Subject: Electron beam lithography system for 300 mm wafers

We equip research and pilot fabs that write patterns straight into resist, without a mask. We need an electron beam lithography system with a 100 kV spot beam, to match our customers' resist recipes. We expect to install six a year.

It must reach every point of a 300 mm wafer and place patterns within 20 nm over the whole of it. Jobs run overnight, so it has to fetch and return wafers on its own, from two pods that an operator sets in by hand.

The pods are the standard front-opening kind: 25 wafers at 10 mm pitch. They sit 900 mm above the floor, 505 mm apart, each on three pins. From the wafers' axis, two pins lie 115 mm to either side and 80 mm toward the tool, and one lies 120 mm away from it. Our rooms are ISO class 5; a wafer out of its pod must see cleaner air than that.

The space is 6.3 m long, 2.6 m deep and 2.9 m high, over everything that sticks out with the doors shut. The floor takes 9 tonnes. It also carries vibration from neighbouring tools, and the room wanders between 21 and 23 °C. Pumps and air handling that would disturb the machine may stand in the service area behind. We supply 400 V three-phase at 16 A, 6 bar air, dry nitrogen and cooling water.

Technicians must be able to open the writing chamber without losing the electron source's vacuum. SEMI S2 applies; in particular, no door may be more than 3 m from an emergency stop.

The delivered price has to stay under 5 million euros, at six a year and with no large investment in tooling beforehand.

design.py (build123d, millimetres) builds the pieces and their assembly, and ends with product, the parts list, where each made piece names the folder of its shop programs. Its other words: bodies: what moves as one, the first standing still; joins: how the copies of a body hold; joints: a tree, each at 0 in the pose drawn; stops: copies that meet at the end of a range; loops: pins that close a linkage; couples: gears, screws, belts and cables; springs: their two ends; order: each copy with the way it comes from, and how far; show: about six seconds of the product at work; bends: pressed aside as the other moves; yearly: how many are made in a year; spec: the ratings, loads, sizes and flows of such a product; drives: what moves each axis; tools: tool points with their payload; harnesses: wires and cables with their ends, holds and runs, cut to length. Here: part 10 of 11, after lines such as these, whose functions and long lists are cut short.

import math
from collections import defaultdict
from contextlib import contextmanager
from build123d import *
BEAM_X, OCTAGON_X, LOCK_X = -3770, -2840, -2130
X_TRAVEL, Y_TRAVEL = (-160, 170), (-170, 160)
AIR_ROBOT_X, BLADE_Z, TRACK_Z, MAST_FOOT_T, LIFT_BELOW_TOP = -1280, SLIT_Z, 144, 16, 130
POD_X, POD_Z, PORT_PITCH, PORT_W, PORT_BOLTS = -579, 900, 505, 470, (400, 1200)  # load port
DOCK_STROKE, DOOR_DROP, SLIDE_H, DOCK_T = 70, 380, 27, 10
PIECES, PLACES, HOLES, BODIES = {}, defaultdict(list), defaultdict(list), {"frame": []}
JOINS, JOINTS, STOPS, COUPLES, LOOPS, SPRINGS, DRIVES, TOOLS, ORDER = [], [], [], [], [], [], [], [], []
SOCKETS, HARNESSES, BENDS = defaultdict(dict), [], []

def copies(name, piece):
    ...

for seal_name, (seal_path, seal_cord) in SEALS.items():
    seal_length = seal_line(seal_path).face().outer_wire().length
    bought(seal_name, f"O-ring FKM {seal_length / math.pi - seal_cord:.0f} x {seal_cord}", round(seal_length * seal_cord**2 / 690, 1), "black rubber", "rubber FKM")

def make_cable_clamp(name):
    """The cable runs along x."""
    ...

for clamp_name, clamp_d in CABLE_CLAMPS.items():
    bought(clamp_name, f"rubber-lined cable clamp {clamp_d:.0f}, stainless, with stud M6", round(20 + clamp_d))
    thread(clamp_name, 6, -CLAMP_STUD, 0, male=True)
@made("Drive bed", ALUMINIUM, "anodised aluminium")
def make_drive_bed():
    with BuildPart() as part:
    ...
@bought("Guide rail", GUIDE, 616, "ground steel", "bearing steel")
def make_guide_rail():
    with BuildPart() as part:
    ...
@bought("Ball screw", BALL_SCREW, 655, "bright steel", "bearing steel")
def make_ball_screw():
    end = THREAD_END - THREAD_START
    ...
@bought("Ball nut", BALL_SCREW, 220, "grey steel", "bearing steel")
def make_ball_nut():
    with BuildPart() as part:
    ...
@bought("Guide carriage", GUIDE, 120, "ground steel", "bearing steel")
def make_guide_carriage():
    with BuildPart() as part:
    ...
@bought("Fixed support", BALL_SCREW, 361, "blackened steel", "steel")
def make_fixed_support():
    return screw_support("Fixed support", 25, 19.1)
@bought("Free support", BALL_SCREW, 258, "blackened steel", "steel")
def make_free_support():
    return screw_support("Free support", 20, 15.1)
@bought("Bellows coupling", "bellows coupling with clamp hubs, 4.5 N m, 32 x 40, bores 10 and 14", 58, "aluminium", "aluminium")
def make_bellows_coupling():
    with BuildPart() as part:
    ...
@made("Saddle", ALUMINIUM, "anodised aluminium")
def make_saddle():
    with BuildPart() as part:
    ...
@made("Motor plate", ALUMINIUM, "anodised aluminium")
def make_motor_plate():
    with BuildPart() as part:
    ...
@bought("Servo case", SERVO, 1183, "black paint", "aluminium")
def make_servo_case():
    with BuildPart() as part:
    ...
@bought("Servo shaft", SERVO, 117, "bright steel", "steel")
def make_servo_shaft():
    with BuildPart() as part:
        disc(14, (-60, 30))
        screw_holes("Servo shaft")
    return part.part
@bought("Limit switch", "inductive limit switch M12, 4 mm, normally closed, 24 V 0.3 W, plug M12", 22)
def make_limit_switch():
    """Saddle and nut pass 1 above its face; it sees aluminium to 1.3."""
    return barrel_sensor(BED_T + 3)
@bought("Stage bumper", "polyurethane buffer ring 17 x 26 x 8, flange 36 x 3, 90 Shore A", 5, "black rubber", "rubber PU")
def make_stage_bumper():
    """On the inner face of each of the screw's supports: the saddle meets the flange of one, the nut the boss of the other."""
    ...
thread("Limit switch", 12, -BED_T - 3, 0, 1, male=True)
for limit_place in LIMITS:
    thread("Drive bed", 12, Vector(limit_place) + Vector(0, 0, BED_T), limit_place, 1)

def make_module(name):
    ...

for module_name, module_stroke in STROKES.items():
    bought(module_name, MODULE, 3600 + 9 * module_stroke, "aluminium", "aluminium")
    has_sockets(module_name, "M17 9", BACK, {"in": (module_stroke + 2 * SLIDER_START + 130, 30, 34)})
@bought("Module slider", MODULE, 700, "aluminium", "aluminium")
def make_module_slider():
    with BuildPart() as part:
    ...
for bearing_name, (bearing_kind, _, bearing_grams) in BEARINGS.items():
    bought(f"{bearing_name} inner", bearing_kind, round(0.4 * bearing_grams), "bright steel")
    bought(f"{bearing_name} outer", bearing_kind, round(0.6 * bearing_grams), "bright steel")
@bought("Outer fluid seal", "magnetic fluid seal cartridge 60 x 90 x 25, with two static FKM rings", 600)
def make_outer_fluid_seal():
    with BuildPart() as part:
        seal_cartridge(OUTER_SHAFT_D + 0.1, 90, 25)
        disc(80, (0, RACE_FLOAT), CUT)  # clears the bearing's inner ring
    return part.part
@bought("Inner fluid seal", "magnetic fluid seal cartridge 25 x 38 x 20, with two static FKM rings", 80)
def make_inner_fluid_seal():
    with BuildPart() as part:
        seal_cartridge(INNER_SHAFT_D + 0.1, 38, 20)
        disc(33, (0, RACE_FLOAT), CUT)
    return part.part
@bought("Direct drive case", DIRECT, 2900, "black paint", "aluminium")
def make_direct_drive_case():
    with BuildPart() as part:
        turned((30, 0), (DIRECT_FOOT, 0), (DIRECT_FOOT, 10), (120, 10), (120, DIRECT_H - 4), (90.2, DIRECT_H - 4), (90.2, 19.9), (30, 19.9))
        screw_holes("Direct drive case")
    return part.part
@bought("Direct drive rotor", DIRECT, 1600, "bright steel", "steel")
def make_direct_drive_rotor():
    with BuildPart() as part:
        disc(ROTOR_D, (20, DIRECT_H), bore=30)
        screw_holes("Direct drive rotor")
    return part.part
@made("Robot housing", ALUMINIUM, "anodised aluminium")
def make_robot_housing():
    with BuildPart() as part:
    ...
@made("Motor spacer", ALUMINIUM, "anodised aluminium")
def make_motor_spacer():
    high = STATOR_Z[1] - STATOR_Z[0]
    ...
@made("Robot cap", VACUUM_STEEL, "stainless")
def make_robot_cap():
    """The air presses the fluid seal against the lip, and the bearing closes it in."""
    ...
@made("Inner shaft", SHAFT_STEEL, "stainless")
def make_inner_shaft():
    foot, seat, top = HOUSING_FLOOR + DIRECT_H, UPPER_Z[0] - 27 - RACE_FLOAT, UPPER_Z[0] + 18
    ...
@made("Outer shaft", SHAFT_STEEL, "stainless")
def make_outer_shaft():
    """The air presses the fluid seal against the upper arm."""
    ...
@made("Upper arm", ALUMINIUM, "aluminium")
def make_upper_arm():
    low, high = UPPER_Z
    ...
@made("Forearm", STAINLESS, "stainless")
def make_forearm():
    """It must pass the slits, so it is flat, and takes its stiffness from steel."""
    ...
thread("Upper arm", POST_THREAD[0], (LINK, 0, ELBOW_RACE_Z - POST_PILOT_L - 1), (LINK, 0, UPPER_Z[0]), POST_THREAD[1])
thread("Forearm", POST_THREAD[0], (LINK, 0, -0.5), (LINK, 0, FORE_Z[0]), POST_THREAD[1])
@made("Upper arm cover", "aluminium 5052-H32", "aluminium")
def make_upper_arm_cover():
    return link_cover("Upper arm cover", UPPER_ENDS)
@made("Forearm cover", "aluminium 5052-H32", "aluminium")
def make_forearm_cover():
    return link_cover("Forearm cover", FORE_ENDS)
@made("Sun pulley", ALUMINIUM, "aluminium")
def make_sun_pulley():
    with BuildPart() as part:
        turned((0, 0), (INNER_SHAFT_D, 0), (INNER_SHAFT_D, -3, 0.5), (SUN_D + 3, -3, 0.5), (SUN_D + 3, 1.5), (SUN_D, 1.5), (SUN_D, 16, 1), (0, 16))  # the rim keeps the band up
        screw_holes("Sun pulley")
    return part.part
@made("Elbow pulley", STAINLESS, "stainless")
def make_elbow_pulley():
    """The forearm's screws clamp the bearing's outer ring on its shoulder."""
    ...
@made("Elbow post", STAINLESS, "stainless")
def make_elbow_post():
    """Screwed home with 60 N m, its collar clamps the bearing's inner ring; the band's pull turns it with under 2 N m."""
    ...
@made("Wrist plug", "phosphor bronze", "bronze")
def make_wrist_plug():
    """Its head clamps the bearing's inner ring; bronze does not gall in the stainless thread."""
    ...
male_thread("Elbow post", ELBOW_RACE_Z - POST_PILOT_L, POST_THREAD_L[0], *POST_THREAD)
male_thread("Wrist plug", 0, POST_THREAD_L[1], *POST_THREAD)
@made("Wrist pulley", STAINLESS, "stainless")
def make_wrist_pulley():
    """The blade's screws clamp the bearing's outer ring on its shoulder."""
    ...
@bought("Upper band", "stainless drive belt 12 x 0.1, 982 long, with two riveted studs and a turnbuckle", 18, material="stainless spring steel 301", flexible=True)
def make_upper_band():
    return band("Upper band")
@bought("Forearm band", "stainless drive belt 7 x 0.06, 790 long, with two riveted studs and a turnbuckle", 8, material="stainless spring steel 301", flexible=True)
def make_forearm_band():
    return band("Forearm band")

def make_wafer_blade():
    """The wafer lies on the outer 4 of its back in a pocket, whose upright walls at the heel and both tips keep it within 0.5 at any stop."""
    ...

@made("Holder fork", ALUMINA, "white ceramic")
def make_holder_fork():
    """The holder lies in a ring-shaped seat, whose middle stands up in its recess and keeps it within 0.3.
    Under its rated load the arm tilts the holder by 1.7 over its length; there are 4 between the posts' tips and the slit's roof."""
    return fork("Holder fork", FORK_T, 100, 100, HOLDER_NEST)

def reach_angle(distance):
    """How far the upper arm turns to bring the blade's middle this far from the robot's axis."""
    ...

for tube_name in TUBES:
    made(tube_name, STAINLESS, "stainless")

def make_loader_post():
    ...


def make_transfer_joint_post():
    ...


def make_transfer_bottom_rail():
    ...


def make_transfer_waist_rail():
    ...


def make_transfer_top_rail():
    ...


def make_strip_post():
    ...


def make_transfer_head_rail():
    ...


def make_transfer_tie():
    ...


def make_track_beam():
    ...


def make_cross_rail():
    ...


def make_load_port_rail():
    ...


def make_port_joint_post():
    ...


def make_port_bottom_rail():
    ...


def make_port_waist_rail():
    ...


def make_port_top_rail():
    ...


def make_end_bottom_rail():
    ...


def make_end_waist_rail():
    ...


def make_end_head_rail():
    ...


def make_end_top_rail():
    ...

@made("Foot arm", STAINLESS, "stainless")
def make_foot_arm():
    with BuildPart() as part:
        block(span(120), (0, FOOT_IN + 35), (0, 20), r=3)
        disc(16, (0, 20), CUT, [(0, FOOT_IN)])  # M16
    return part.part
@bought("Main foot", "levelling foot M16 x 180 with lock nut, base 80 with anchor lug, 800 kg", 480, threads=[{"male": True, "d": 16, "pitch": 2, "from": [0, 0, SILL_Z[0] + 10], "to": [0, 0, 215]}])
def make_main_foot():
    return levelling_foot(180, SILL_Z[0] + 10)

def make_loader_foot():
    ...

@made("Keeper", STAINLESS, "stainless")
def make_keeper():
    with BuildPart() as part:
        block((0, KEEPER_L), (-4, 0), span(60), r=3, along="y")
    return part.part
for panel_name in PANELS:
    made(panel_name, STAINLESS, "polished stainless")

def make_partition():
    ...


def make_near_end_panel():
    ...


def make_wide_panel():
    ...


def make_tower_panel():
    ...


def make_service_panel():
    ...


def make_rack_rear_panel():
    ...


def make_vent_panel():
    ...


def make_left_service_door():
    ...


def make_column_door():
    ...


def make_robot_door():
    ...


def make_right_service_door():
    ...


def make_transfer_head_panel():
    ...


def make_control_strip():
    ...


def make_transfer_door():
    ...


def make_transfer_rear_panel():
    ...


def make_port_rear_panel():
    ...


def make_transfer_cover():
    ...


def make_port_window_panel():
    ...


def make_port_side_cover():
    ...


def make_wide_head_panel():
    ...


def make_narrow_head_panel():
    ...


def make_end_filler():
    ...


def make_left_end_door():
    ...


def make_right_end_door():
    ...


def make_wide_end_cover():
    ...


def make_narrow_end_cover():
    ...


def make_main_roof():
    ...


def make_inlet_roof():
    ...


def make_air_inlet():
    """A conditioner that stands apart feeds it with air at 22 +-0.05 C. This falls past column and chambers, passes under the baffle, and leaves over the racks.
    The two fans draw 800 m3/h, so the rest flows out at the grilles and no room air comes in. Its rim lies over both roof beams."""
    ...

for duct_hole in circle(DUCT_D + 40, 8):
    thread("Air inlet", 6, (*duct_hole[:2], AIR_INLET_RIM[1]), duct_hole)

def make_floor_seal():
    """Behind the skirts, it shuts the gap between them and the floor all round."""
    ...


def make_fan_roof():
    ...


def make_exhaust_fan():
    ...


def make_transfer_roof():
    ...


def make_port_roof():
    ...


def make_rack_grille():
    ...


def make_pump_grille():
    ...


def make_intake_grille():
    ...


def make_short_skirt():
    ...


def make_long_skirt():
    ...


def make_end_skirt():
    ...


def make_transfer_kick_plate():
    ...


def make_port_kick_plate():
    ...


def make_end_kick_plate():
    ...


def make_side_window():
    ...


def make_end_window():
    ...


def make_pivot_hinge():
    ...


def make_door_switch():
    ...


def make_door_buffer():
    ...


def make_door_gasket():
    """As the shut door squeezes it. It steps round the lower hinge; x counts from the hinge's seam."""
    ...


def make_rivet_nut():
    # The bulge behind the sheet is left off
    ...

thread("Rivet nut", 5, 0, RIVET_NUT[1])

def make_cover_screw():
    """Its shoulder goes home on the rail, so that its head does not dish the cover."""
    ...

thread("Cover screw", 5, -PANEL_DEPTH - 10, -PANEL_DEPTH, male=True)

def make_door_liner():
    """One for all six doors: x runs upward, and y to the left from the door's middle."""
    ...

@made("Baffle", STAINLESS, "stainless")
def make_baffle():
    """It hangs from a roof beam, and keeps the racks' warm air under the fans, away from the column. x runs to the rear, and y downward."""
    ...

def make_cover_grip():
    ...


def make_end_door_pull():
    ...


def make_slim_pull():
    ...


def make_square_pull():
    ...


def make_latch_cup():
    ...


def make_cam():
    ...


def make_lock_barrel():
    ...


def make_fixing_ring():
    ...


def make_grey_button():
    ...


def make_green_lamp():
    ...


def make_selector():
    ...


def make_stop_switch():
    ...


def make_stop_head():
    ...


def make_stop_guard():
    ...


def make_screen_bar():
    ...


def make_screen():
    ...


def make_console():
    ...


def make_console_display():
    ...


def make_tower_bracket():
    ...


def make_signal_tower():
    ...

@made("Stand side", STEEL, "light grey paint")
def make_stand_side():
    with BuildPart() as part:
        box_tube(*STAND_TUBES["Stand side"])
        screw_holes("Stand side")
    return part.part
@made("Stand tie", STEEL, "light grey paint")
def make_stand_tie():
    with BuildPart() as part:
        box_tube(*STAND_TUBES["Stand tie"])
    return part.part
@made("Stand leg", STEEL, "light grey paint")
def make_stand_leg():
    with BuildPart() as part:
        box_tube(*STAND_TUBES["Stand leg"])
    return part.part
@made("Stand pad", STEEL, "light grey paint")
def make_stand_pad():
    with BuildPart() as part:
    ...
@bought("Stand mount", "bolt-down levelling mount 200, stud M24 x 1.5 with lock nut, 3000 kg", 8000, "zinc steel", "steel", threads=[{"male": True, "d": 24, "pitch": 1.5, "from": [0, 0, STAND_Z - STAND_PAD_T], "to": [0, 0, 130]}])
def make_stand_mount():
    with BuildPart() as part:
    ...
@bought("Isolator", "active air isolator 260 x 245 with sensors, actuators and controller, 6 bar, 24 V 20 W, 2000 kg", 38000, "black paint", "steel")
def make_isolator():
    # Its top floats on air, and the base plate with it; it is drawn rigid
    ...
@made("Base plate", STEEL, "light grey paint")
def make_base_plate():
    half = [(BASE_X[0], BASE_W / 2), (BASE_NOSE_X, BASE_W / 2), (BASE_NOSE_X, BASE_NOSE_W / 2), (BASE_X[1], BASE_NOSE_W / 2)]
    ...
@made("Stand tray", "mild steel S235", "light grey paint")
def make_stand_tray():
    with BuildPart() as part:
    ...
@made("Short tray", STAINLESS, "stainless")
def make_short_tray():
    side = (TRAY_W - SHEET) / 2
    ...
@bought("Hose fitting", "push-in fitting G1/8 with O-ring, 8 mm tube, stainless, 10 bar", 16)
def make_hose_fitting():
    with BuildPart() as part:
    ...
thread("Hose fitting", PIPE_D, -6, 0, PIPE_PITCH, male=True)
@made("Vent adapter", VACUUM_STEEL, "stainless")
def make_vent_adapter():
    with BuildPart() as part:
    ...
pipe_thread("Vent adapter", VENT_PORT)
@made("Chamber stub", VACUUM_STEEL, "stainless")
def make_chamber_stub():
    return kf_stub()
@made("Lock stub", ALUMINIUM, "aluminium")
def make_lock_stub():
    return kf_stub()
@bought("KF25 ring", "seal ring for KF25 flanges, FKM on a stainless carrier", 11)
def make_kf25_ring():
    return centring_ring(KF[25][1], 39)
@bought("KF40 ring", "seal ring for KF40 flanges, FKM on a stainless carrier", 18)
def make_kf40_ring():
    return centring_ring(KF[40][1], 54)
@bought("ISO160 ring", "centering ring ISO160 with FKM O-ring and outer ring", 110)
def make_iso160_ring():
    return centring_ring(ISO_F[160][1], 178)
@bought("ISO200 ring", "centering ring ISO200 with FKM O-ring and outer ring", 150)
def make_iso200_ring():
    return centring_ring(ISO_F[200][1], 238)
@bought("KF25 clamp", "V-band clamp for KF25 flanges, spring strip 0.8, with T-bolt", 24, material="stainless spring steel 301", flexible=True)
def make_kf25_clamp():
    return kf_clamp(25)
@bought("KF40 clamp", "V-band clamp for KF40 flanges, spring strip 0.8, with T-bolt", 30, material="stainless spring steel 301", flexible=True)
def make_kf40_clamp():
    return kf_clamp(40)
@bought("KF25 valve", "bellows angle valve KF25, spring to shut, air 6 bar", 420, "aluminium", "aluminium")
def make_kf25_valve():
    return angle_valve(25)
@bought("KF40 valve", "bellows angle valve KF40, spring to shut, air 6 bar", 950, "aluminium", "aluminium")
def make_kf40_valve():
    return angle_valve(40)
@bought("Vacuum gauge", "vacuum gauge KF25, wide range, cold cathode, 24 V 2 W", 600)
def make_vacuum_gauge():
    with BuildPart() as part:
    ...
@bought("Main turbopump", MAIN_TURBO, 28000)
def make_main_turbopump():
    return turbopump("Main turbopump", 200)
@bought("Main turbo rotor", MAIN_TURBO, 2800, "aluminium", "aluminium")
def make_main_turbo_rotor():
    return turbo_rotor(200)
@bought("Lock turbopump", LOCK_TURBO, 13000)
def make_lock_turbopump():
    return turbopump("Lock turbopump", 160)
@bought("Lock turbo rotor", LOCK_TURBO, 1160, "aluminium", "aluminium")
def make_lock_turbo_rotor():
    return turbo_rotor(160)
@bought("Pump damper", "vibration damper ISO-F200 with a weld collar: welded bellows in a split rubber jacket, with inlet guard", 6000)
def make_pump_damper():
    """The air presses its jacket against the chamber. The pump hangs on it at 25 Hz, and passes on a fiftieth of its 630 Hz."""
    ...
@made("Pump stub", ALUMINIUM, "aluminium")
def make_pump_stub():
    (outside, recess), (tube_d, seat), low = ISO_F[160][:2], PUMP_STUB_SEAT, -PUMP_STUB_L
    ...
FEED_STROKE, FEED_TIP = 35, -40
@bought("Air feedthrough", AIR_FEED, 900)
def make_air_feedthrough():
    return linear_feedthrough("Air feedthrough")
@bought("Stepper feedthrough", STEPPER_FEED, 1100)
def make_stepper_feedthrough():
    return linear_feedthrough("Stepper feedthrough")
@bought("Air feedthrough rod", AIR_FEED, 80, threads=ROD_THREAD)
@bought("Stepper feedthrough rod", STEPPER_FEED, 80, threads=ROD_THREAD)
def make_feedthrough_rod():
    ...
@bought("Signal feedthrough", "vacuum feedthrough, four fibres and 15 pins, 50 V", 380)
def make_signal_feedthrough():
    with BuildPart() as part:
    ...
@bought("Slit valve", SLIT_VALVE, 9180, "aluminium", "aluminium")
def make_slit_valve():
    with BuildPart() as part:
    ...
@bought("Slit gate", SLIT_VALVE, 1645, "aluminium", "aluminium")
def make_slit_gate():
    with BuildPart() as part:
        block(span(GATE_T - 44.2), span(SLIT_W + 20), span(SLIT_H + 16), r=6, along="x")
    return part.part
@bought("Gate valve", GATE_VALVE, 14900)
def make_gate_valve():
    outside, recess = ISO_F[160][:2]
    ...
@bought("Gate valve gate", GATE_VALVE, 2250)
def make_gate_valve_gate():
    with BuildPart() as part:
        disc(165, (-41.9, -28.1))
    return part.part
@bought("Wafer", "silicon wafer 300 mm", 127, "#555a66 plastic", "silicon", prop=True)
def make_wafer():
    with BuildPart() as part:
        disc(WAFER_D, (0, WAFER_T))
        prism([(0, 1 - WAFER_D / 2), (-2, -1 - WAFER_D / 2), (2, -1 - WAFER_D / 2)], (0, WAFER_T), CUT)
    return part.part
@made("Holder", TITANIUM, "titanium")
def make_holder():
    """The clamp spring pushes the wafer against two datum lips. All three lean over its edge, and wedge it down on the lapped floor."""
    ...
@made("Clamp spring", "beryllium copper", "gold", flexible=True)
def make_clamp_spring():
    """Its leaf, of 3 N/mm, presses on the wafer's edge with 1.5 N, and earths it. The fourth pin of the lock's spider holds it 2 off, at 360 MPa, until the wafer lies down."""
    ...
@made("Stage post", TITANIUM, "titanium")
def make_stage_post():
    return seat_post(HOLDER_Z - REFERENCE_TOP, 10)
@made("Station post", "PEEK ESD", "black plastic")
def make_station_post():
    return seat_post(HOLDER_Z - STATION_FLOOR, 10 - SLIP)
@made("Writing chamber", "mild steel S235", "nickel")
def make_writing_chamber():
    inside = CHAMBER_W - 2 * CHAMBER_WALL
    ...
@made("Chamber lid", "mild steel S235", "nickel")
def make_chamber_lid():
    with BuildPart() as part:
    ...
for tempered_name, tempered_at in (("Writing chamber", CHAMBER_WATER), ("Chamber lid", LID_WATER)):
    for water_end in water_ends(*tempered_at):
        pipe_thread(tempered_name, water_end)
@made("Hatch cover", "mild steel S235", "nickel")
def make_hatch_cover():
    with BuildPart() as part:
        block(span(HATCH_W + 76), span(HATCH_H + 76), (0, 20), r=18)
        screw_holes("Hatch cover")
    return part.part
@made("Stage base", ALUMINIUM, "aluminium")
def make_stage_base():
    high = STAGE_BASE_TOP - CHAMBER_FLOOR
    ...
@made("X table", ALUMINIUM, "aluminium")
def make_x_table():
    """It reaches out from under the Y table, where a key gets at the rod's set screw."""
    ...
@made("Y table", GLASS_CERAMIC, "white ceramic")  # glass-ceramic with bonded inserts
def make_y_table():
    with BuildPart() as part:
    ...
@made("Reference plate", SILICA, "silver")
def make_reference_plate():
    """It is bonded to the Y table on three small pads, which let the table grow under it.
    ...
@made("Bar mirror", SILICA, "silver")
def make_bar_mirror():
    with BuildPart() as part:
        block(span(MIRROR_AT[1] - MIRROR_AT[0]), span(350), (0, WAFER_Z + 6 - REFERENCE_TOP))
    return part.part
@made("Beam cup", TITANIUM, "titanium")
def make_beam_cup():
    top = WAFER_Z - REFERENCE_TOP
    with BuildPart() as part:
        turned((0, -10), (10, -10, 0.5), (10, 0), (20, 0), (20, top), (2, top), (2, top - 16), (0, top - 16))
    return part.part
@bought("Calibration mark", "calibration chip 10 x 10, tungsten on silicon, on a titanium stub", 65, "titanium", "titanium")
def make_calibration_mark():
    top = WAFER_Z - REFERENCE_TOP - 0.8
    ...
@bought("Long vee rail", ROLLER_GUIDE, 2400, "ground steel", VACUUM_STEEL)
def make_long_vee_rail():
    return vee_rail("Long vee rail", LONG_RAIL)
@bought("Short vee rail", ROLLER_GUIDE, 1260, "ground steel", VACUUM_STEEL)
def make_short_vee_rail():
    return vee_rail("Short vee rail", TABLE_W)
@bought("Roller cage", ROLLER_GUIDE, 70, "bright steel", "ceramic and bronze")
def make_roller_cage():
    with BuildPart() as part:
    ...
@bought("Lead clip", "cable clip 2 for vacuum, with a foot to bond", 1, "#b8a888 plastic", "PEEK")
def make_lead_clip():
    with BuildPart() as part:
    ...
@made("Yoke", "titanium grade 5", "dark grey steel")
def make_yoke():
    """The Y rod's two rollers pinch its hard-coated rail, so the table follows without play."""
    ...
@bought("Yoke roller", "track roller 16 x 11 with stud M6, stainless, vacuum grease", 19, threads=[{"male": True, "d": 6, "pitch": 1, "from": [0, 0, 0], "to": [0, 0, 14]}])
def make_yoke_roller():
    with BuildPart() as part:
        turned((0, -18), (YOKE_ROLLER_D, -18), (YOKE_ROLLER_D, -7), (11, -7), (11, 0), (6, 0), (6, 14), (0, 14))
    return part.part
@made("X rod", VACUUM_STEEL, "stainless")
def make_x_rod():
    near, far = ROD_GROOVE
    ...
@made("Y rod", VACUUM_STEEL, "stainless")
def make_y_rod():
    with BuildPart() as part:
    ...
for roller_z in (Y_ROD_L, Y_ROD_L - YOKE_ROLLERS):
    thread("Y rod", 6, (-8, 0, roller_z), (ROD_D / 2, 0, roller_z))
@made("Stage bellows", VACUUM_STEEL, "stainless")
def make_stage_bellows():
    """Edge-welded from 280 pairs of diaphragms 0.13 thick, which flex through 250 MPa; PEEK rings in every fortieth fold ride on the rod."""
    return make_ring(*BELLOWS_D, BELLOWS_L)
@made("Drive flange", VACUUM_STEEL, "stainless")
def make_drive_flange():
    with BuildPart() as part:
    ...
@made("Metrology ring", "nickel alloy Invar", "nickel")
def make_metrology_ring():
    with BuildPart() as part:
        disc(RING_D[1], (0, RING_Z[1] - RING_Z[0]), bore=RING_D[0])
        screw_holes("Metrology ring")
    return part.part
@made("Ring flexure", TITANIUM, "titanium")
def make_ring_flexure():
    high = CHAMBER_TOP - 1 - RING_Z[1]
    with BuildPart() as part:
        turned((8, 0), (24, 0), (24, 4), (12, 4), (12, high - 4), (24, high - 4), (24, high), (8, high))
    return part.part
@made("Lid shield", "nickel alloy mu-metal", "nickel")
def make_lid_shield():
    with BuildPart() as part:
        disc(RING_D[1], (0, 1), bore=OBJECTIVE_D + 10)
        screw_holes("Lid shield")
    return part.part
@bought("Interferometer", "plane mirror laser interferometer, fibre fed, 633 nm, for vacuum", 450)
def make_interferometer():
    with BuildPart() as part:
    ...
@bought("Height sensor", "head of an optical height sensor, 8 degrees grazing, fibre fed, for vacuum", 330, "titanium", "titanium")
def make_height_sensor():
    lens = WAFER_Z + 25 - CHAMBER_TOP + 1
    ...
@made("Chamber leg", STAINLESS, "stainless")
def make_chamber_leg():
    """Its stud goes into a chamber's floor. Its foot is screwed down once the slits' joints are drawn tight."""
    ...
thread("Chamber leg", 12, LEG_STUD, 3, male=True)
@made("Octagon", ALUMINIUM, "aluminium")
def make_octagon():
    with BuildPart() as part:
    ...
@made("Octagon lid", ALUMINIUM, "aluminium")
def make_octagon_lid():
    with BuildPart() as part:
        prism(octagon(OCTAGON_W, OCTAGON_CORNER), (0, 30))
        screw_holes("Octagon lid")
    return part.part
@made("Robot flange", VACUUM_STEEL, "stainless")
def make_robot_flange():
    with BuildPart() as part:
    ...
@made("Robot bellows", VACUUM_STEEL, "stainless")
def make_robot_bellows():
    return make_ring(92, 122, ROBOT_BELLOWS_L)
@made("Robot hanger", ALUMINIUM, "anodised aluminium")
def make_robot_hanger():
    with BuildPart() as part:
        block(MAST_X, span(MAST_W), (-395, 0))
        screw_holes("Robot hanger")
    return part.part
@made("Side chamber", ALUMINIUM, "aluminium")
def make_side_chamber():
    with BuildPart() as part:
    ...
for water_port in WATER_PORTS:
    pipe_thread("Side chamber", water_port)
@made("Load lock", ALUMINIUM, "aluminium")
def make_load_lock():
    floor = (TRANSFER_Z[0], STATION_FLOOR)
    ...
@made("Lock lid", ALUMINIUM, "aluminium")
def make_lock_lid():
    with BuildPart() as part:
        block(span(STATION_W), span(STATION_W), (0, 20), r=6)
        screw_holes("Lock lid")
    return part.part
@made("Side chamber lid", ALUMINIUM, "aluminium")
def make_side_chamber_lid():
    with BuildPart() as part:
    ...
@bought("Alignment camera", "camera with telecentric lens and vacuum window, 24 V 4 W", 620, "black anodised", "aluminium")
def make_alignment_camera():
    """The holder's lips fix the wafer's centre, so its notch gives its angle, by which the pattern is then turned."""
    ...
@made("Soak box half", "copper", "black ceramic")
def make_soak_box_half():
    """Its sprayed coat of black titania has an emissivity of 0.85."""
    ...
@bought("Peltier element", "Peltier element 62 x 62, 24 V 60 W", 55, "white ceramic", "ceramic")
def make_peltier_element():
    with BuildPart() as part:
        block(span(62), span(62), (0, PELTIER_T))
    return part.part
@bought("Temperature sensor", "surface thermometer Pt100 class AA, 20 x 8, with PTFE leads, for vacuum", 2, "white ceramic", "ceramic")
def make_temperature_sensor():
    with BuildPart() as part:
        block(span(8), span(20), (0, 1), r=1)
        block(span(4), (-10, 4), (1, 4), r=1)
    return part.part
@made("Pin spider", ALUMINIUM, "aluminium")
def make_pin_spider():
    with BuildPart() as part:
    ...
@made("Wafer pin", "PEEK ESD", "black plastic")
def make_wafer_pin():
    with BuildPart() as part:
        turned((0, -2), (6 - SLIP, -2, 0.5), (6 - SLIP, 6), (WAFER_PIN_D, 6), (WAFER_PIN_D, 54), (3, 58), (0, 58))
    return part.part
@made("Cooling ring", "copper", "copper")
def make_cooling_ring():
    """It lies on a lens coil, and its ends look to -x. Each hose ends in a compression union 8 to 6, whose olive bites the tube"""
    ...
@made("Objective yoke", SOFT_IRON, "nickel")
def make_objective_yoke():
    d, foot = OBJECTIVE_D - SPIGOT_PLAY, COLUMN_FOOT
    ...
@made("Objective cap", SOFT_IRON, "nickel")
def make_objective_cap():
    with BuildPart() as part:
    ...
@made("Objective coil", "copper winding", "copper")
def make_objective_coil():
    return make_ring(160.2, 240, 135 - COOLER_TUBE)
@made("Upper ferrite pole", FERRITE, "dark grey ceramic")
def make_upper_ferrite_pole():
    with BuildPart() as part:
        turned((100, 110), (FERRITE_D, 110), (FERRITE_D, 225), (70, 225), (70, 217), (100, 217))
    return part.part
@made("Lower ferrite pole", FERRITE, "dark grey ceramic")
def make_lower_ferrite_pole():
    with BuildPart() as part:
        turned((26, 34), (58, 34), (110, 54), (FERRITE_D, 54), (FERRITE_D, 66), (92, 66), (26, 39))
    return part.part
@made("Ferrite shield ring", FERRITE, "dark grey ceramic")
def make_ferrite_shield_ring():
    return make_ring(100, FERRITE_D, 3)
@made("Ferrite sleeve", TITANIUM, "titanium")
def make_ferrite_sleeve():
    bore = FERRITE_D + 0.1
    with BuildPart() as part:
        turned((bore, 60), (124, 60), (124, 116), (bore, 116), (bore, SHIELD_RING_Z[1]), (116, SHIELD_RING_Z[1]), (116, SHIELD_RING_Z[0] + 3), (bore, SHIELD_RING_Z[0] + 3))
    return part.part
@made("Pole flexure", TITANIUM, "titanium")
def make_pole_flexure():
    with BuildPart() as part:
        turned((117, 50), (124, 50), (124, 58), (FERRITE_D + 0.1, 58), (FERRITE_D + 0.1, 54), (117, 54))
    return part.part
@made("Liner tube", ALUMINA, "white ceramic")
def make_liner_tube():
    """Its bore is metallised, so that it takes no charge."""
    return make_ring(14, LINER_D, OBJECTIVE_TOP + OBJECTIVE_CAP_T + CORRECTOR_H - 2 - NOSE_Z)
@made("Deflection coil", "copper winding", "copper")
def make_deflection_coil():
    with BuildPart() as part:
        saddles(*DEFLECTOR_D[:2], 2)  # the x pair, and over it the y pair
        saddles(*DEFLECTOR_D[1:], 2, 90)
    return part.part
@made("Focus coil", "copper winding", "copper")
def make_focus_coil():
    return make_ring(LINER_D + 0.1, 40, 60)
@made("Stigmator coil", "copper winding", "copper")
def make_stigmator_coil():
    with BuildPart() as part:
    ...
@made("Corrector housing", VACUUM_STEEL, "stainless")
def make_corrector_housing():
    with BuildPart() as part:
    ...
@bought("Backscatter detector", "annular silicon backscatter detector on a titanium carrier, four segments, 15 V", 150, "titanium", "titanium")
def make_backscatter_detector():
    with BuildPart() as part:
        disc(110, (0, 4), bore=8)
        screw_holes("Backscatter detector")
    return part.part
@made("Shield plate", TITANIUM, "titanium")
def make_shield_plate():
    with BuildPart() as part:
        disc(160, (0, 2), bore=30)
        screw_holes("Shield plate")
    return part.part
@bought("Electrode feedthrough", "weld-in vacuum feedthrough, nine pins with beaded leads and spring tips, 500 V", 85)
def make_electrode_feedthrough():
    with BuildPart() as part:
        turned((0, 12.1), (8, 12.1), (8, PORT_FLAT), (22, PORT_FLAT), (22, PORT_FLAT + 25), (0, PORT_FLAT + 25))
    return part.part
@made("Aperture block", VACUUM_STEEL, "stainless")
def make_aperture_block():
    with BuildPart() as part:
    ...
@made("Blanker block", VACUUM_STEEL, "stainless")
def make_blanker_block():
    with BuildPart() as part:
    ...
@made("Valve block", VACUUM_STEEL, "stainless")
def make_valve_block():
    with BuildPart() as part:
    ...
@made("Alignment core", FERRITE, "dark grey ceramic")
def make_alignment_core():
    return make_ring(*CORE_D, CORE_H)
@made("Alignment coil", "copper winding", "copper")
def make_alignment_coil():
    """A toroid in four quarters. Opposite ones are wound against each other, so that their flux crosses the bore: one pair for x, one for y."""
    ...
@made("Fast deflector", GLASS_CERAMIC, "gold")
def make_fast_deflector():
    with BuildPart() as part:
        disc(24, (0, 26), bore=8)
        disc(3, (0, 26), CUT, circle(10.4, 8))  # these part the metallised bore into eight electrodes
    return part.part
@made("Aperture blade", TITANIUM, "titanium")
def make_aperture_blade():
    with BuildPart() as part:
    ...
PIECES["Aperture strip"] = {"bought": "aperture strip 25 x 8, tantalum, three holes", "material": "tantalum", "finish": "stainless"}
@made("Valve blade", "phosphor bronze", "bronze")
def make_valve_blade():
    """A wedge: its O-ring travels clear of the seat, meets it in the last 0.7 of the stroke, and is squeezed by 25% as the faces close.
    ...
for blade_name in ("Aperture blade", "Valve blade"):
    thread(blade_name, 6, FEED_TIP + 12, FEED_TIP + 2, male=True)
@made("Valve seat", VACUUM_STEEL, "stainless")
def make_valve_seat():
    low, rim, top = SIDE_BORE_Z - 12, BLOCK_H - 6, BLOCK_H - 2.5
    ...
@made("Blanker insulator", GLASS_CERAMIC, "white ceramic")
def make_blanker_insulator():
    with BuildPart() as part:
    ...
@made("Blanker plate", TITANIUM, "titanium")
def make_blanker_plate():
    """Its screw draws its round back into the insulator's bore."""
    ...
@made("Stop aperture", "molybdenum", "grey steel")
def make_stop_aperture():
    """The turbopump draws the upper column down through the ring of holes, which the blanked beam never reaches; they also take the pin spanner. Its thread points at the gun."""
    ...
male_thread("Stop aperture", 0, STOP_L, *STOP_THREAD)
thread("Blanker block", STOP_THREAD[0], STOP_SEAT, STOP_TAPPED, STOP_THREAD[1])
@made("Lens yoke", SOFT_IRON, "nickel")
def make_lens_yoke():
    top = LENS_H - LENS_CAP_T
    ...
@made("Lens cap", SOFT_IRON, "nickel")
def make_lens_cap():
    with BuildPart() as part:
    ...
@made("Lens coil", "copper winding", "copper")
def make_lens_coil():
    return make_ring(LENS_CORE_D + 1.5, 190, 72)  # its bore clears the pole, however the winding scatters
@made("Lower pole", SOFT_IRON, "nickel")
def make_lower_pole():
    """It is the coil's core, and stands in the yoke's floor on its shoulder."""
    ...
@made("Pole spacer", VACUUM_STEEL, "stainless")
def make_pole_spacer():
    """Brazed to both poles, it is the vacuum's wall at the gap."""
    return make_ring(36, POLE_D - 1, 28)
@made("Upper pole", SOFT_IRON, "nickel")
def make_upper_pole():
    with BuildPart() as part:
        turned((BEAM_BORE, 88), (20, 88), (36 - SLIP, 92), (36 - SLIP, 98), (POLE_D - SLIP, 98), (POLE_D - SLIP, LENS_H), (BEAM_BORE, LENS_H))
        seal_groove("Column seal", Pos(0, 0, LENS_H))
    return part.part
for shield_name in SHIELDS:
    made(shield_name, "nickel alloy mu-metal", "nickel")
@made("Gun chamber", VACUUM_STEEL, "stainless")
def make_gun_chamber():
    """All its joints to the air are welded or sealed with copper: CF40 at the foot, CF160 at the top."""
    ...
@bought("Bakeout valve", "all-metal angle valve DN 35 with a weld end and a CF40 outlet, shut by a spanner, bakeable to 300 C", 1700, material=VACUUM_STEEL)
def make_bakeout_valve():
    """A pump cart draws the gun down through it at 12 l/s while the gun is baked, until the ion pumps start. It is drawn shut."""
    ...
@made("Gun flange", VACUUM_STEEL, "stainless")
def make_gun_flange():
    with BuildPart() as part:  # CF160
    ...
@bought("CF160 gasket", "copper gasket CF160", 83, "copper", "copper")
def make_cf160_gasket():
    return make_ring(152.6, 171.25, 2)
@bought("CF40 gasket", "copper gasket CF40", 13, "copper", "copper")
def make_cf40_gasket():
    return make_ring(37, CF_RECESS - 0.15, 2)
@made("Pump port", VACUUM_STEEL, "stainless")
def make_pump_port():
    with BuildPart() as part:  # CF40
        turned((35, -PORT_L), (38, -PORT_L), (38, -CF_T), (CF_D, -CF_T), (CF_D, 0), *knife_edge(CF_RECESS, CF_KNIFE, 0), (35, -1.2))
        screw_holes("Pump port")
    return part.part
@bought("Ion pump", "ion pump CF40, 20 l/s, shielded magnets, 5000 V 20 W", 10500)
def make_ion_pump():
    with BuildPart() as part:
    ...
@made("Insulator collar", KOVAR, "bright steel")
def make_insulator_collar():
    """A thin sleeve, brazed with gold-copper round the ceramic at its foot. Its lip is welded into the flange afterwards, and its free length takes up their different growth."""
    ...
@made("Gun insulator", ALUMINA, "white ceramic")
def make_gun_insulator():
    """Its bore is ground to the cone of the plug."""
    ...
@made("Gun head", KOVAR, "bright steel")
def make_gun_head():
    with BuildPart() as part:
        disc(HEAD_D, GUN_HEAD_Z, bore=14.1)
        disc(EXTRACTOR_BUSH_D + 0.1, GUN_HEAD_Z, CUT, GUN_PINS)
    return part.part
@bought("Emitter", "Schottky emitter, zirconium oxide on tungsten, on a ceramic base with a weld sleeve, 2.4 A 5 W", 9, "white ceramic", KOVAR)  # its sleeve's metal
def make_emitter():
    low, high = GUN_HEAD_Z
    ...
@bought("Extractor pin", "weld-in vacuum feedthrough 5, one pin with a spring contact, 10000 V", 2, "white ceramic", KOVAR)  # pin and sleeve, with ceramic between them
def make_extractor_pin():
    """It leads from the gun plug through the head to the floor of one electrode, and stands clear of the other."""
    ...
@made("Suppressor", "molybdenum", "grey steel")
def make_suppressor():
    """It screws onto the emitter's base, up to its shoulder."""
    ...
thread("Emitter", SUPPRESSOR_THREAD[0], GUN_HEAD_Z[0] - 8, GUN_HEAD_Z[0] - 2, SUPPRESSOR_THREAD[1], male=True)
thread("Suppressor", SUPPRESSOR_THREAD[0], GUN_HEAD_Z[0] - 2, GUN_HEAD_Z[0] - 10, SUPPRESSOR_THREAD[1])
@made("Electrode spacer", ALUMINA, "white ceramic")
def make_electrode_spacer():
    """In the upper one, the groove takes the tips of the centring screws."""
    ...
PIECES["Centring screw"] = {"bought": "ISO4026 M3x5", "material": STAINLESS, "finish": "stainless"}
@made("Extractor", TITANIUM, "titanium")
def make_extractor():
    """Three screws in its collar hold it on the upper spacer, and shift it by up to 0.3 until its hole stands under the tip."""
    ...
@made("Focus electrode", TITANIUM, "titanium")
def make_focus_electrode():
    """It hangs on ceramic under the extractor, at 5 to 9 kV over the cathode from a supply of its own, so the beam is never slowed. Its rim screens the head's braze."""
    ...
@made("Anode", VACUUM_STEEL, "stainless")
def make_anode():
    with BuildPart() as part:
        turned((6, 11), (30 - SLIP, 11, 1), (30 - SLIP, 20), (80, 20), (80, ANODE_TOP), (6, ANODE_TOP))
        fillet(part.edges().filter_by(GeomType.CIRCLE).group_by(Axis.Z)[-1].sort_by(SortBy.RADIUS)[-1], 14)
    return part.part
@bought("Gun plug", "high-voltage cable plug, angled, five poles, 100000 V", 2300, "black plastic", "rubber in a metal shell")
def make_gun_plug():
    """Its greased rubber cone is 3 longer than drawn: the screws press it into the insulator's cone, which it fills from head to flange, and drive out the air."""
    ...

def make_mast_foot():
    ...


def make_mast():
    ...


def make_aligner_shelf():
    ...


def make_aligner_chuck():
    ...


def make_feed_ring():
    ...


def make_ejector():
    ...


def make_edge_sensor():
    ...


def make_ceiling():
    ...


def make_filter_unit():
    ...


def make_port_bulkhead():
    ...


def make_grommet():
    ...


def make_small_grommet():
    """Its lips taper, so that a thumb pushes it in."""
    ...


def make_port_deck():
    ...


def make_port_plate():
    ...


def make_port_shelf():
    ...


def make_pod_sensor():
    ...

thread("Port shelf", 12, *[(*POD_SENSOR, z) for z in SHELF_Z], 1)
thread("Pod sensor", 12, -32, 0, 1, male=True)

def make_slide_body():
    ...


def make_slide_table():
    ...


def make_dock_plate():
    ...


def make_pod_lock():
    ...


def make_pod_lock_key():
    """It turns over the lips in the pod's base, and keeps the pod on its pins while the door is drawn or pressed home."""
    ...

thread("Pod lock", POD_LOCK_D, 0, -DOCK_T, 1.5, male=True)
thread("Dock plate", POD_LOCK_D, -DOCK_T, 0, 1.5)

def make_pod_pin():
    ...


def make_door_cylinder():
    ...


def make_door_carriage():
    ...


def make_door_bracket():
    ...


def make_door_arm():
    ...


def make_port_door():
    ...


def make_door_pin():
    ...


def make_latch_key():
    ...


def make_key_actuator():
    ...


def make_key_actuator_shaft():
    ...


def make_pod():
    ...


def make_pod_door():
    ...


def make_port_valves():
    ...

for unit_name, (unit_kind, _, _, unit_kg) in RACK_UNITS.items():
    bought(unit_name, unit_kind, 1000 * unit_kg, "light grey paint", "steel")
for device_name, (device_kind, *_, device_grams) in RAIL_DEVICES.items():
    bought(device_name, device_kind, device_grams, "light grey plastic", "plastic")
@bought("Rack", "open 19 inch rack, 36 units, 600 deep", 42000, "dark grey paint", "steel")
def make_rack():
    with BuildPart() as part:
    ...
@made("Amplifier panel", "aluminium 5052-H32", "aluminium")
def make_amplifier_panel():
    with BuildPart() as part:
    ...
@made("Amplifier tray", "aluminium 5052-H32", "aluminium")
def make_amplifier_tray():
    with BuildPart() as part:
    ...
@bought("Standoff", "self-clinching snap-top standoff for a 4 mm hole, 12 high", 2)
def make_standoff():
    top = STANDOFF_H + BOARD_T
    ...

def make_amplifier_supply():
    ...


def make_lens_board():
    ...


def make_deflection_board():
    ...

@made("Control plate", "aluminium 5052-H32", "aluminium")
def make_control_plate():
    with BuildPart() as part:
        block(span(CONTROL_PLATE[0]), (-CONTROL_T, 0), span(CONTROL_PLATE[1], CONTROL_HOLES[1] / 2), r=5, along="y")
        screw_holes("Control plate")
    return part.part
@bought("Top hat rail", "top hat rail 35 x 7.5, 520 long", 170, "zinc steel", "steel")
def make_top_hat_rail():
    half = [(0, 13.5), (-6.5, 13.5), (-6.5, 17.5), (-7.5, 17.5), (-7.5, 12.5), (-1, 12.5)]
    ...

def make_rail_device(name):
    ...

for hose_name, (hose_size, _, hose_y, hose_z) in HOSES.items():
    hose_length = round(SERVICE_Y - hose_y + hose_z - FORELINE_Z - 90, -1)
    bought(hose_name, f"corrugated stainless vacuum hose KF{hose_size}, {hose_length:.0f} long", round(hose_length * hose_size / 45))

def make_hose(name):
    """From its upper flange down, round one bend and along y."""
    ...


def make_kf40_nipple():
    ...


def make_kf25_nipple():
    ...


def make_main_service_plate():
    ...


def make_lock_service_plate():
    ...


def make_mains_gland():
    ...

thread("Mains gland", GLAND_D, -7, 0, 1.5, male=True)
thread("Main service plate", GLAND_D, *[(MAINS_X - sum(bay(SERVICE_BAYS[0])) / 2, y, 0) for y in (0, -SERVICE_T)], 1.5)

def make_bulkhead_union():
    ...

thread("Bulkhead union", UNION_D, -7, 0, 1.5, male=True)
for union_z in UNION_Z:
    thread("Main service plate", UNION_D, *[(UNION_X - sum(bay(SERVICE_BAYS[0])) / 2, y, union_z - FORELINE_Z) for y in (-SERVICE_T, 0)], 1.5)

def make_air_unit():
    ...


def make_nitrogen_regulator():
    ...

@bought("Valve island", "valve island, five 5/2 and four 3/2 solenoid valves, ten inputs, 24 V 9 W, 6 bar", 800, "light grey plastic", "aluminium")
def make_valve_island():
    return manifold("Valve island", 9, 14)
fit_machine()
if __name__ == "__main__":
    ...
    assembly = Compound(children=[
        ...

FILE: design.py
        *copies("Lens board", make_lens_board()),  # Lens board
        *copies("Deflection board", make_deflection_board()),  # Deflection board
        *copies("Amplifier supply", make_amplifier_supply()),  # Amplifier supply
        *copies("Main foreline", make_hose("Main foreline")),  # Main foreline
        *copies("Main service plate", make_main_service_plate()),  # Main service plate
        *copies("KF40 nipple", make_kf40_nipple()),  # KF40 nipple
        *copies("Mains gland", make_mains_gland()),  # Mains gland
        *copies("Bulkhead union", make_bulkhead_union()),  # Bulkhead union
        *copies("Small cable clamp", make_cable_clamp("Small cable clamp")),  # Small cable clamp
        *copies("Medium cable clamp", make_cable_clamp("Medium cable clamp")),  # Medium cable clamp
        *copies("Large cable clamp", make_cable_clamp("Large cable clamp")),  # Large cable clamp
        *copies("Lock foreline", make_hose("Lock foreline")),  # Lock foreline
        *copies("Roughing line", make_hose("Roughing line")),  # Roughing line
        *copies("Lock service plate", make_lock_service_plate()),  # Lock service plate
        *copies("KF25 nipple", make_kf25_nipple()),  # KF25 nipple
        *copies("Air unit", make_air_unit()),  # Air unit
        *copies("Nitrogen regulator", make_nitrogen_regulator()),  # Nitrogen regulator
        *copies("Partition", make_partition()),  # Partition
        *copies("Rivet nut", make_rivet_nut()),  # Rivet nut
        *copies("Near end panel", make_near_end_panel()),  # Near end panel
        *copies("Grommet", make_grommet()),  # Grommet
        *copies("End skirt", make_end_skirt()),  # End skirt
        *copies("Wide panel", make_wide_panel()),  # Wide panel
        *copies("Tower panel", make_tower_panel()),  # Tower panel
        *copies("Tower bracket", make_tower_bracket()),  # Tower bracket
        *copies("Signal tower", make_signal_tower()),  # Signal tower
        *copies("Service panel", make_service_panel()),  # Service panel
        *copies("Rack rear panel", make_rack_rear_panel()),  # Rack rear panel
        *copies("Long skirt", make_long_skirt()),  # Long skirt
        *copies("Short skirt", make_short_skirt()),  # Short skirt
        *copies("Vent panel", make_vent_panel()),  # Vent panel
        *copies("Rack grille", make_rack_grille()),  # Rack grille
        *copies("Door gasket", make_door_gasket()),  # Door gasket
        *copies("Door liner", make_door_liner()),  # Door liner
        *copies("Door switch", make_door_switch()),  # Door switch
        *copies("Pivot hinge", make_pivot_hinge()),  # Pivot hinge
        *copies("Left service door", make_left_service_door()),  # Left service door
        *copies("Latch cup", make_latch_cup()),  # Latch cup
        *copies("Latch cam", make_cam()),  # Latch cam
        *copies("Column door", make_column_door()),  # Column door
        *copies("Pump grille", make_pump_grille()),  # Pump grille
        *copies("Square pull", make_square_pull()),  # Square pull
        *copies("Robot door", make_robot_door()),  # Robot door
        *copies("Right service door", make_right_service_door()),  # Right service door
        *copies("Fan roof", make_fan_roof()),  # Fan roof
        *copies("Exhaust fan", make_exhaust_fan()),  # Exhaust fan
        *copies("Main roof", make_main_roof()),  # Main roof
        *copies("Inlet roof", make_inlet_roof()),  # Inlet roof
        *copies("Air inlet", make_air_inlet()),  # Air inlet
        *copies("Floor seal", make_floor_seal()),  # Floor seal
        *copies("Loader post", make_loader_post()),  # Loader post
        *copies("Transfer joint post", make_transfer_joint_post()),  # Transfer joint post
        *copies("Transfer bottom rail", make_transfer_bottom_rail()),  # Transfer bottom rail
        *copies("Transfer waist rail", make_transfer_waist_rail()),  # Transfer waist rail
        *copies("Transfer top rail", make_transfer_top_rail()),  # Transfer top rail
        *copies("Transfer kick plate", make_transfer_kick_plate()),  # Transfer kick plate
        *copies("Strip post", make_strip_post()),  # Strip post
        *copies("Transfer head rail", make_transfer_head_rail()),  # Transfer head rail
        *copies("Loader foot", make_loader_foot()),  # Loader foot
        *copies("Transfer tie", make_transfer_tie()),  # Transfer tie
        *copies("Track beam", make_track_beam()),  # Track beam
        *copies("Cross rail", make_cross_rail()),  # Cross rail
        *copies("Load port rail", make_load_port_rail()),  # Load port rail
        *copies("Track module", make_module("Track module")),  # Track module
        *copies("Mast", make_mast()),  # Mast
        *copies("Long lift module", make_module("Long lift module")),  # Long lift module
        *copies("Wafer blade", make_wafer_blade()),  # Wafer blade
        *copies("Mast foot", make_mast_foot()),  # Mast foot
        *copies("Aligner shelf", make_aligner_shelf()),  # Aligner shelf
        *copies("Feed ring", make_feed_ring()),  # Feed ring
        *copies("Aligner chuck", make_aligner_chuck()),  # Aligner chuck
        *copies("Edge sensor", make_edge_sensor()),  # Edge sensor
        *copies("Ejector", make_ejector()),  # Ejector
        *copies("Ceiling", make_ceiling()),  # Ceiling
        *copies("Filter unit", make_filter_unit()),  # Filter unit
        *copies("Port bulkhead", make_port_bulkhead()),  # Port bulkhead
        *copies("Port plate", make_port_plate()),  # Port plate
        *copies("Port shelf", make_port_shelf()),  # Port shelf
        *copies("Pod sensor", make_pod_sensor()),  # Pod sensor
        *copies("Slide body", make_slide_body()),  # Slide body
        *copies("Slide table", make_slide_table()),  # Slide table
        *copies("Dock plate", make_dock_plate()),  # Dock plate
        *copies("Pod pin", make_pod_pin()),  # Pod pin
        *copies("Pod lock", make_pod_lock()),  # Pod lock
        *copies("Pod lock key", make_pod_lock_key()),  # Pod lock key
        *copies("Pod", make_pod()),  # Pod
        *copies("Pod door", make_pod_door()),  # Pod door
        *copies("Door cylinder", make_door_cylinder()),  # Door cylinder
        *copies("Door carriage", make_door_carriage()),  # Door carriage
        *copies("Door bracket", make_door_bracket()),  # Door bracket
        *copies("Port door", make_port_door()),  # Port door
        *copies("Door pin", make_door_pin()),  # Door pin
        *copies("Key actuator", make_key_actuator()),  # Key actuator
        *copies("Key actuator shaft", make_key_actuator_shaft()),  # Key actuator shaft
        *copies("Latch key", make_latch_key()),  # Latch key
        *copies("Door arm", make_door_arm()),  # Door arm
        *copies("Port valves", make_port_valves()),  # Port valves
        *copies("Port joint post", make_port_joint_post()),  # Port joint post
        *copies("Port bottom rail", make_port_bottom_rail()),  # Port bottom rail
        *copies("Port waist rail", make_port_waist_rail()),  # Port waist rail
        *copies("Port top rail", make_port_top_rail()),  # Port top rail
        *copies("Port kick plate", make_port_kick_plate()),  # Port kick plate
        *copies("End bottom rail", make_end_bottom_rail()),  # End bottom rail
        *copies("End waist rail", make_end_waist_rail()),  # End waist rail
        *copies("End head rail", make_end_head_rail()),  # End head rail
        *copies("End top rail", make_end_top_rail()),  # End top rail
        *copies("End kick plate", make_end_kick_plate()),  # End kick plate
        *copies("Controller", make_rail_device("Controller")),  # Controller
        *copies("Peltier controller", make_rail_device("Peltier controller")),  # Peltier controller
        *copies("Port deck", make_port_deck()),  # Port deck
        *copies("Small grommet", make_small_grommet()),  # Small grommet
        *copies("Transfer head panel", make_transfer_head_panel()),  # Transfer head panel
        *copies("Control strip", make_control_strip()),  # Control strip
        *copies("Intake grille", make_intake_grille()),  # Intake grille
        *copies("Screen bar", make_screen_bar()),  # Screen bar
        *copies("Screen", make_screen()),  # Screen
        *copies("Console", make_console()),  # Console
        *copies("Console display", make_console_display()),  # Console display
        *copies("Grey button", make_grey_button()),  # Grey button
        *copies("Green lamp", make_green_lamp()),  # Green lamp
        *copies("Selector", make_selector()),  # Selector
        *copies("Fixing ring", make_fixing_ring()),  # Fixing ring
        *copies("Stop guard", make_stop_guard()),  # Stop guard
        *copies("Stop switch", make_stop_switch()),  # Stop switch
        *copies("Stop head", make_stop_head()),  # Stop head
        *copies("Door buffer", make_door_buffer()),  # Door buffer
        *copies("Transfer door", make_transfer_door()),  # Transfer door
        *copies("Lock barrel", make_lock_barrel()),  # Lock barrel
        *copies("Side window", make_side_window()),  # Side window
        *copies("Slim pull", make_slim_pull()),  # Slim pull
        *copies("Lock cam", make_cam()),  # Lock cam
        *copies("Transfer rear panel", make_transfer_rear_panel()),  # Transfer rear panel
        *copies("Port rear panel", make_port_rear_panel()),  # Port rear panel
        *copies("Transfer cover", make_transfer_cover()),  # Transfer cover
        *copies("Cover screw", make_cover_screw()),  # Cover screw
        *copies("Cover grip", make_cover_grip()),  # Cover grip
        *copies("Port window panel", make_port_window_panel()),  # Port window panel
        *copies("Port side cover", make_port_side_cover()),  # Port side cover
        *copies("Wide head panel", make_wide_head_panel()),  # Wide head panel
        *copies("Narrow head panel", make_narrow_head_panel()),  # Narrow head panel
        *copies("End filler", make_end_filler()),  # End filler
        *copies("Left end door", make_left_end_door()),  # Left end door
        *copies("End window", make_end_window()),  # End window
        *copies("End door pull", make_end_door_pull()),  # End door pull
        *copies("Right end door", make_right_end_door()),  # Right end door
        *copies("Wide end cover", make_wide_end_cover()),  # Wide end cover
        *copies("Narrow end cover", make_narrow_end_cover()),  # Narrow end cover
        *copies("Transfer roof", make_transfer_roof()),  # Transfer roof
        *copies("Port roof", make_port_roof()),  # Port roof
    ])

# Supplies and what they feed
#   400 V 3-phase, 16 A     building > gland > main terminals > main breaker > four branches; 5 x 2.5 mm2, PE on to rack, frames and base plate
#   230 V, 10 A, branch 1   gun supply, pattern computer, laser unit, amplifier supply, control supply; 3 x 1.5 mm2
#   230 V, 10 A, branch 2   pump controller; branch 3: chiller and filter unit; 3 x 1.5 mm2
#   230 V, 10 A, branch 4   contactor > the four servo drives; 1.5 mm2
#   24 V, 20 A              control supply > fused terminals, 1 to 10 A by the cable > safety relays, stepper drive, isolators, fans, tower, Peltier controller, and the controller with all that hangs on it
#   24 V, 14 A              amplifier supply > lens board and deflection board; 2.5 mm2
#   100 kV, 0.3 mA          gun supply > gun plug, with heater 2.4 A, suppressor, extractor and focus electrode; five-core high-voltage cable
#   5 kV, 4 mA; 48 V, 8 A   pump controller > three ion pumps, coaxial; two turbopumps, 3 x 2.5 mm2
#   air, 6 bar              air unit > valve island, four isolators, both ports' valves, ejector; 6 mm hose
#   nitrogen, 0.1 bar       regulator > the lock's vent valve; 8 mm hose
#   water, 2 x 2 l/min      chiller > chamber lid > chamber floor > both side chambers > both turbopumps; chiller > the four lenses; 8 mm hose
#   cooling water, 4 l/min  building > bulkhead union > chiller, and back; 8 mm hose
# Drives and outputs: each servo motor has one screened cable for power, brake and encoder
#   servo drive 1: stage x and y with brakes   servo drive 2: vacuum robot lift with brake, turn, reach
#   servo drive 3: aligner, track, with brakes servo drive 4: air robot lift with brake, turn, reach
#   stepper drive: aperture                    Peltier controller: the soak box's element
#   valve island, 4 mm hose: both slit gates, pump gate, wafer pins, column valve, backing, roughing and vent valves
#   each port's valves, 4 mm hose: dock, keys, door draw and door drop
#   lens board: three condensers, objective, alignment coils
#   deflection board: deflection, focus and stigmator coils, fast deflector, blanker plates
# Inputs
#   safety relay 1: the three stop buttons and the six service doors' switches; it drops the contactor and trips the gun supply
#   safety relay 2: the three loader doors' switches and safety relay 1; it takes the torque off servo drives 3 and 4 and the current off both ports' valves, which then shut
#   controller: buttons, selectors, screen, pod and edge sensors, the lock's gauge; through the valve islands, every cylinder's position switches
#   pump controller: the chamber's gauge; it trips the gun supply when the vacuum is lost
#   Peltier controller: the soak box's Pt100
#   pattern computer: limit switches, camera, detector, beam cup; laser unit: interferometers and height sensor, by fibre
# Buses
#   pattern computer > chiller > gun supply > pump controller > servo drives 1 and 2 > stepper drive; pattern computer > laser unit
#   pattern computer > controller > servo drives 3 and 4 > Peltier controller
OPENED = ("stage door", "column door", "robot door", "lock door", "transfer door", "left end door", "right end door")
product = {
    "name": "Electron beam lithography system",
    "yearly": 6,

    "pieces": {name: PIECES[name] for name in PLACES},
    "bodies": BODIES,
    "joins": JOINS,
    "joints": JOINTS,
    "stops": STOPS,
    "loops": LOOPS,
    "couples": COUPLES,
    "springs": SPRINGS,
    "bends": BENDS,
    "drives": DRIVES,
    "tools": TOOLS,
    "harnesses": HARNESSES,
    "order": ORDER,
    "show": [
        {"move": {f"{name} latch": 90 for name in OPENED} | {"front port pod lock": 90, "front port left key": 90, "front port right key": 90}, "seconds": 0.3},
        {"move": {name: 88 for name in OPENED} | {"front port door draw": DOCK_STROKE, "track": -PORT_PITCH / 2, "air robot lift": -101}, "seconds": 0.9},
        {"move": {"front port door drop": DOOR_DROP, "column valve": FEED_STROKE, "inner gate": 60, "stage x": X_TRAVEL[1]}, "seconds": 0.6},
        {"move": {"air robot reach": reach_angle(POD_X - AIR_ROBOT_X), "vacuum robot reach": reach_angle(LOCK_X - OCTAGON_X)}, "seconds": 0.7},
        {"move": {"air robot reach": 0, "vacuum robot reach": 0}, "seconds": 0.6},
        {"move": {"inner gate": 0, "track": 0, "air robot lift": 20, "air robot turn": 180, "vacuum robot turn": 180, "aligner": 360}, "seconds": 0.9},
        {"move": {"outer gate": 60}, "seconds": 0.2},
        {"move": {"air robot reach": reach_angle(AIR_ROBOT_X - LOCK_X), "vacuum robot reach": reach_angle(OCTAGON_X - BEAM_X - X_TRAVEL[1])}, "seconds": 0.7},
        {"move": {"wafer pins": FEED_STROKE, "vacuum robot lift": 1.5}, "seconds": 0.2},
        {"move": {"air robot reach": 0, "vacuum robot reach": 0}, "seconds": 0.6},
        {"move": {"outer gate": 0, "wafer pins": 0, "column valve": 0, "aperture": 5, "stage x": -150, "stage y": -150}, "seconds": 0.6},
        {"move": {"stage x": 150}, "seconds": 0.5},
        {"move": {"stage y": 150, "pump gate": 161}, "seconds": 0.5},
        {"move": {"stage x": -150}, "seconds": 0.5},
    ],
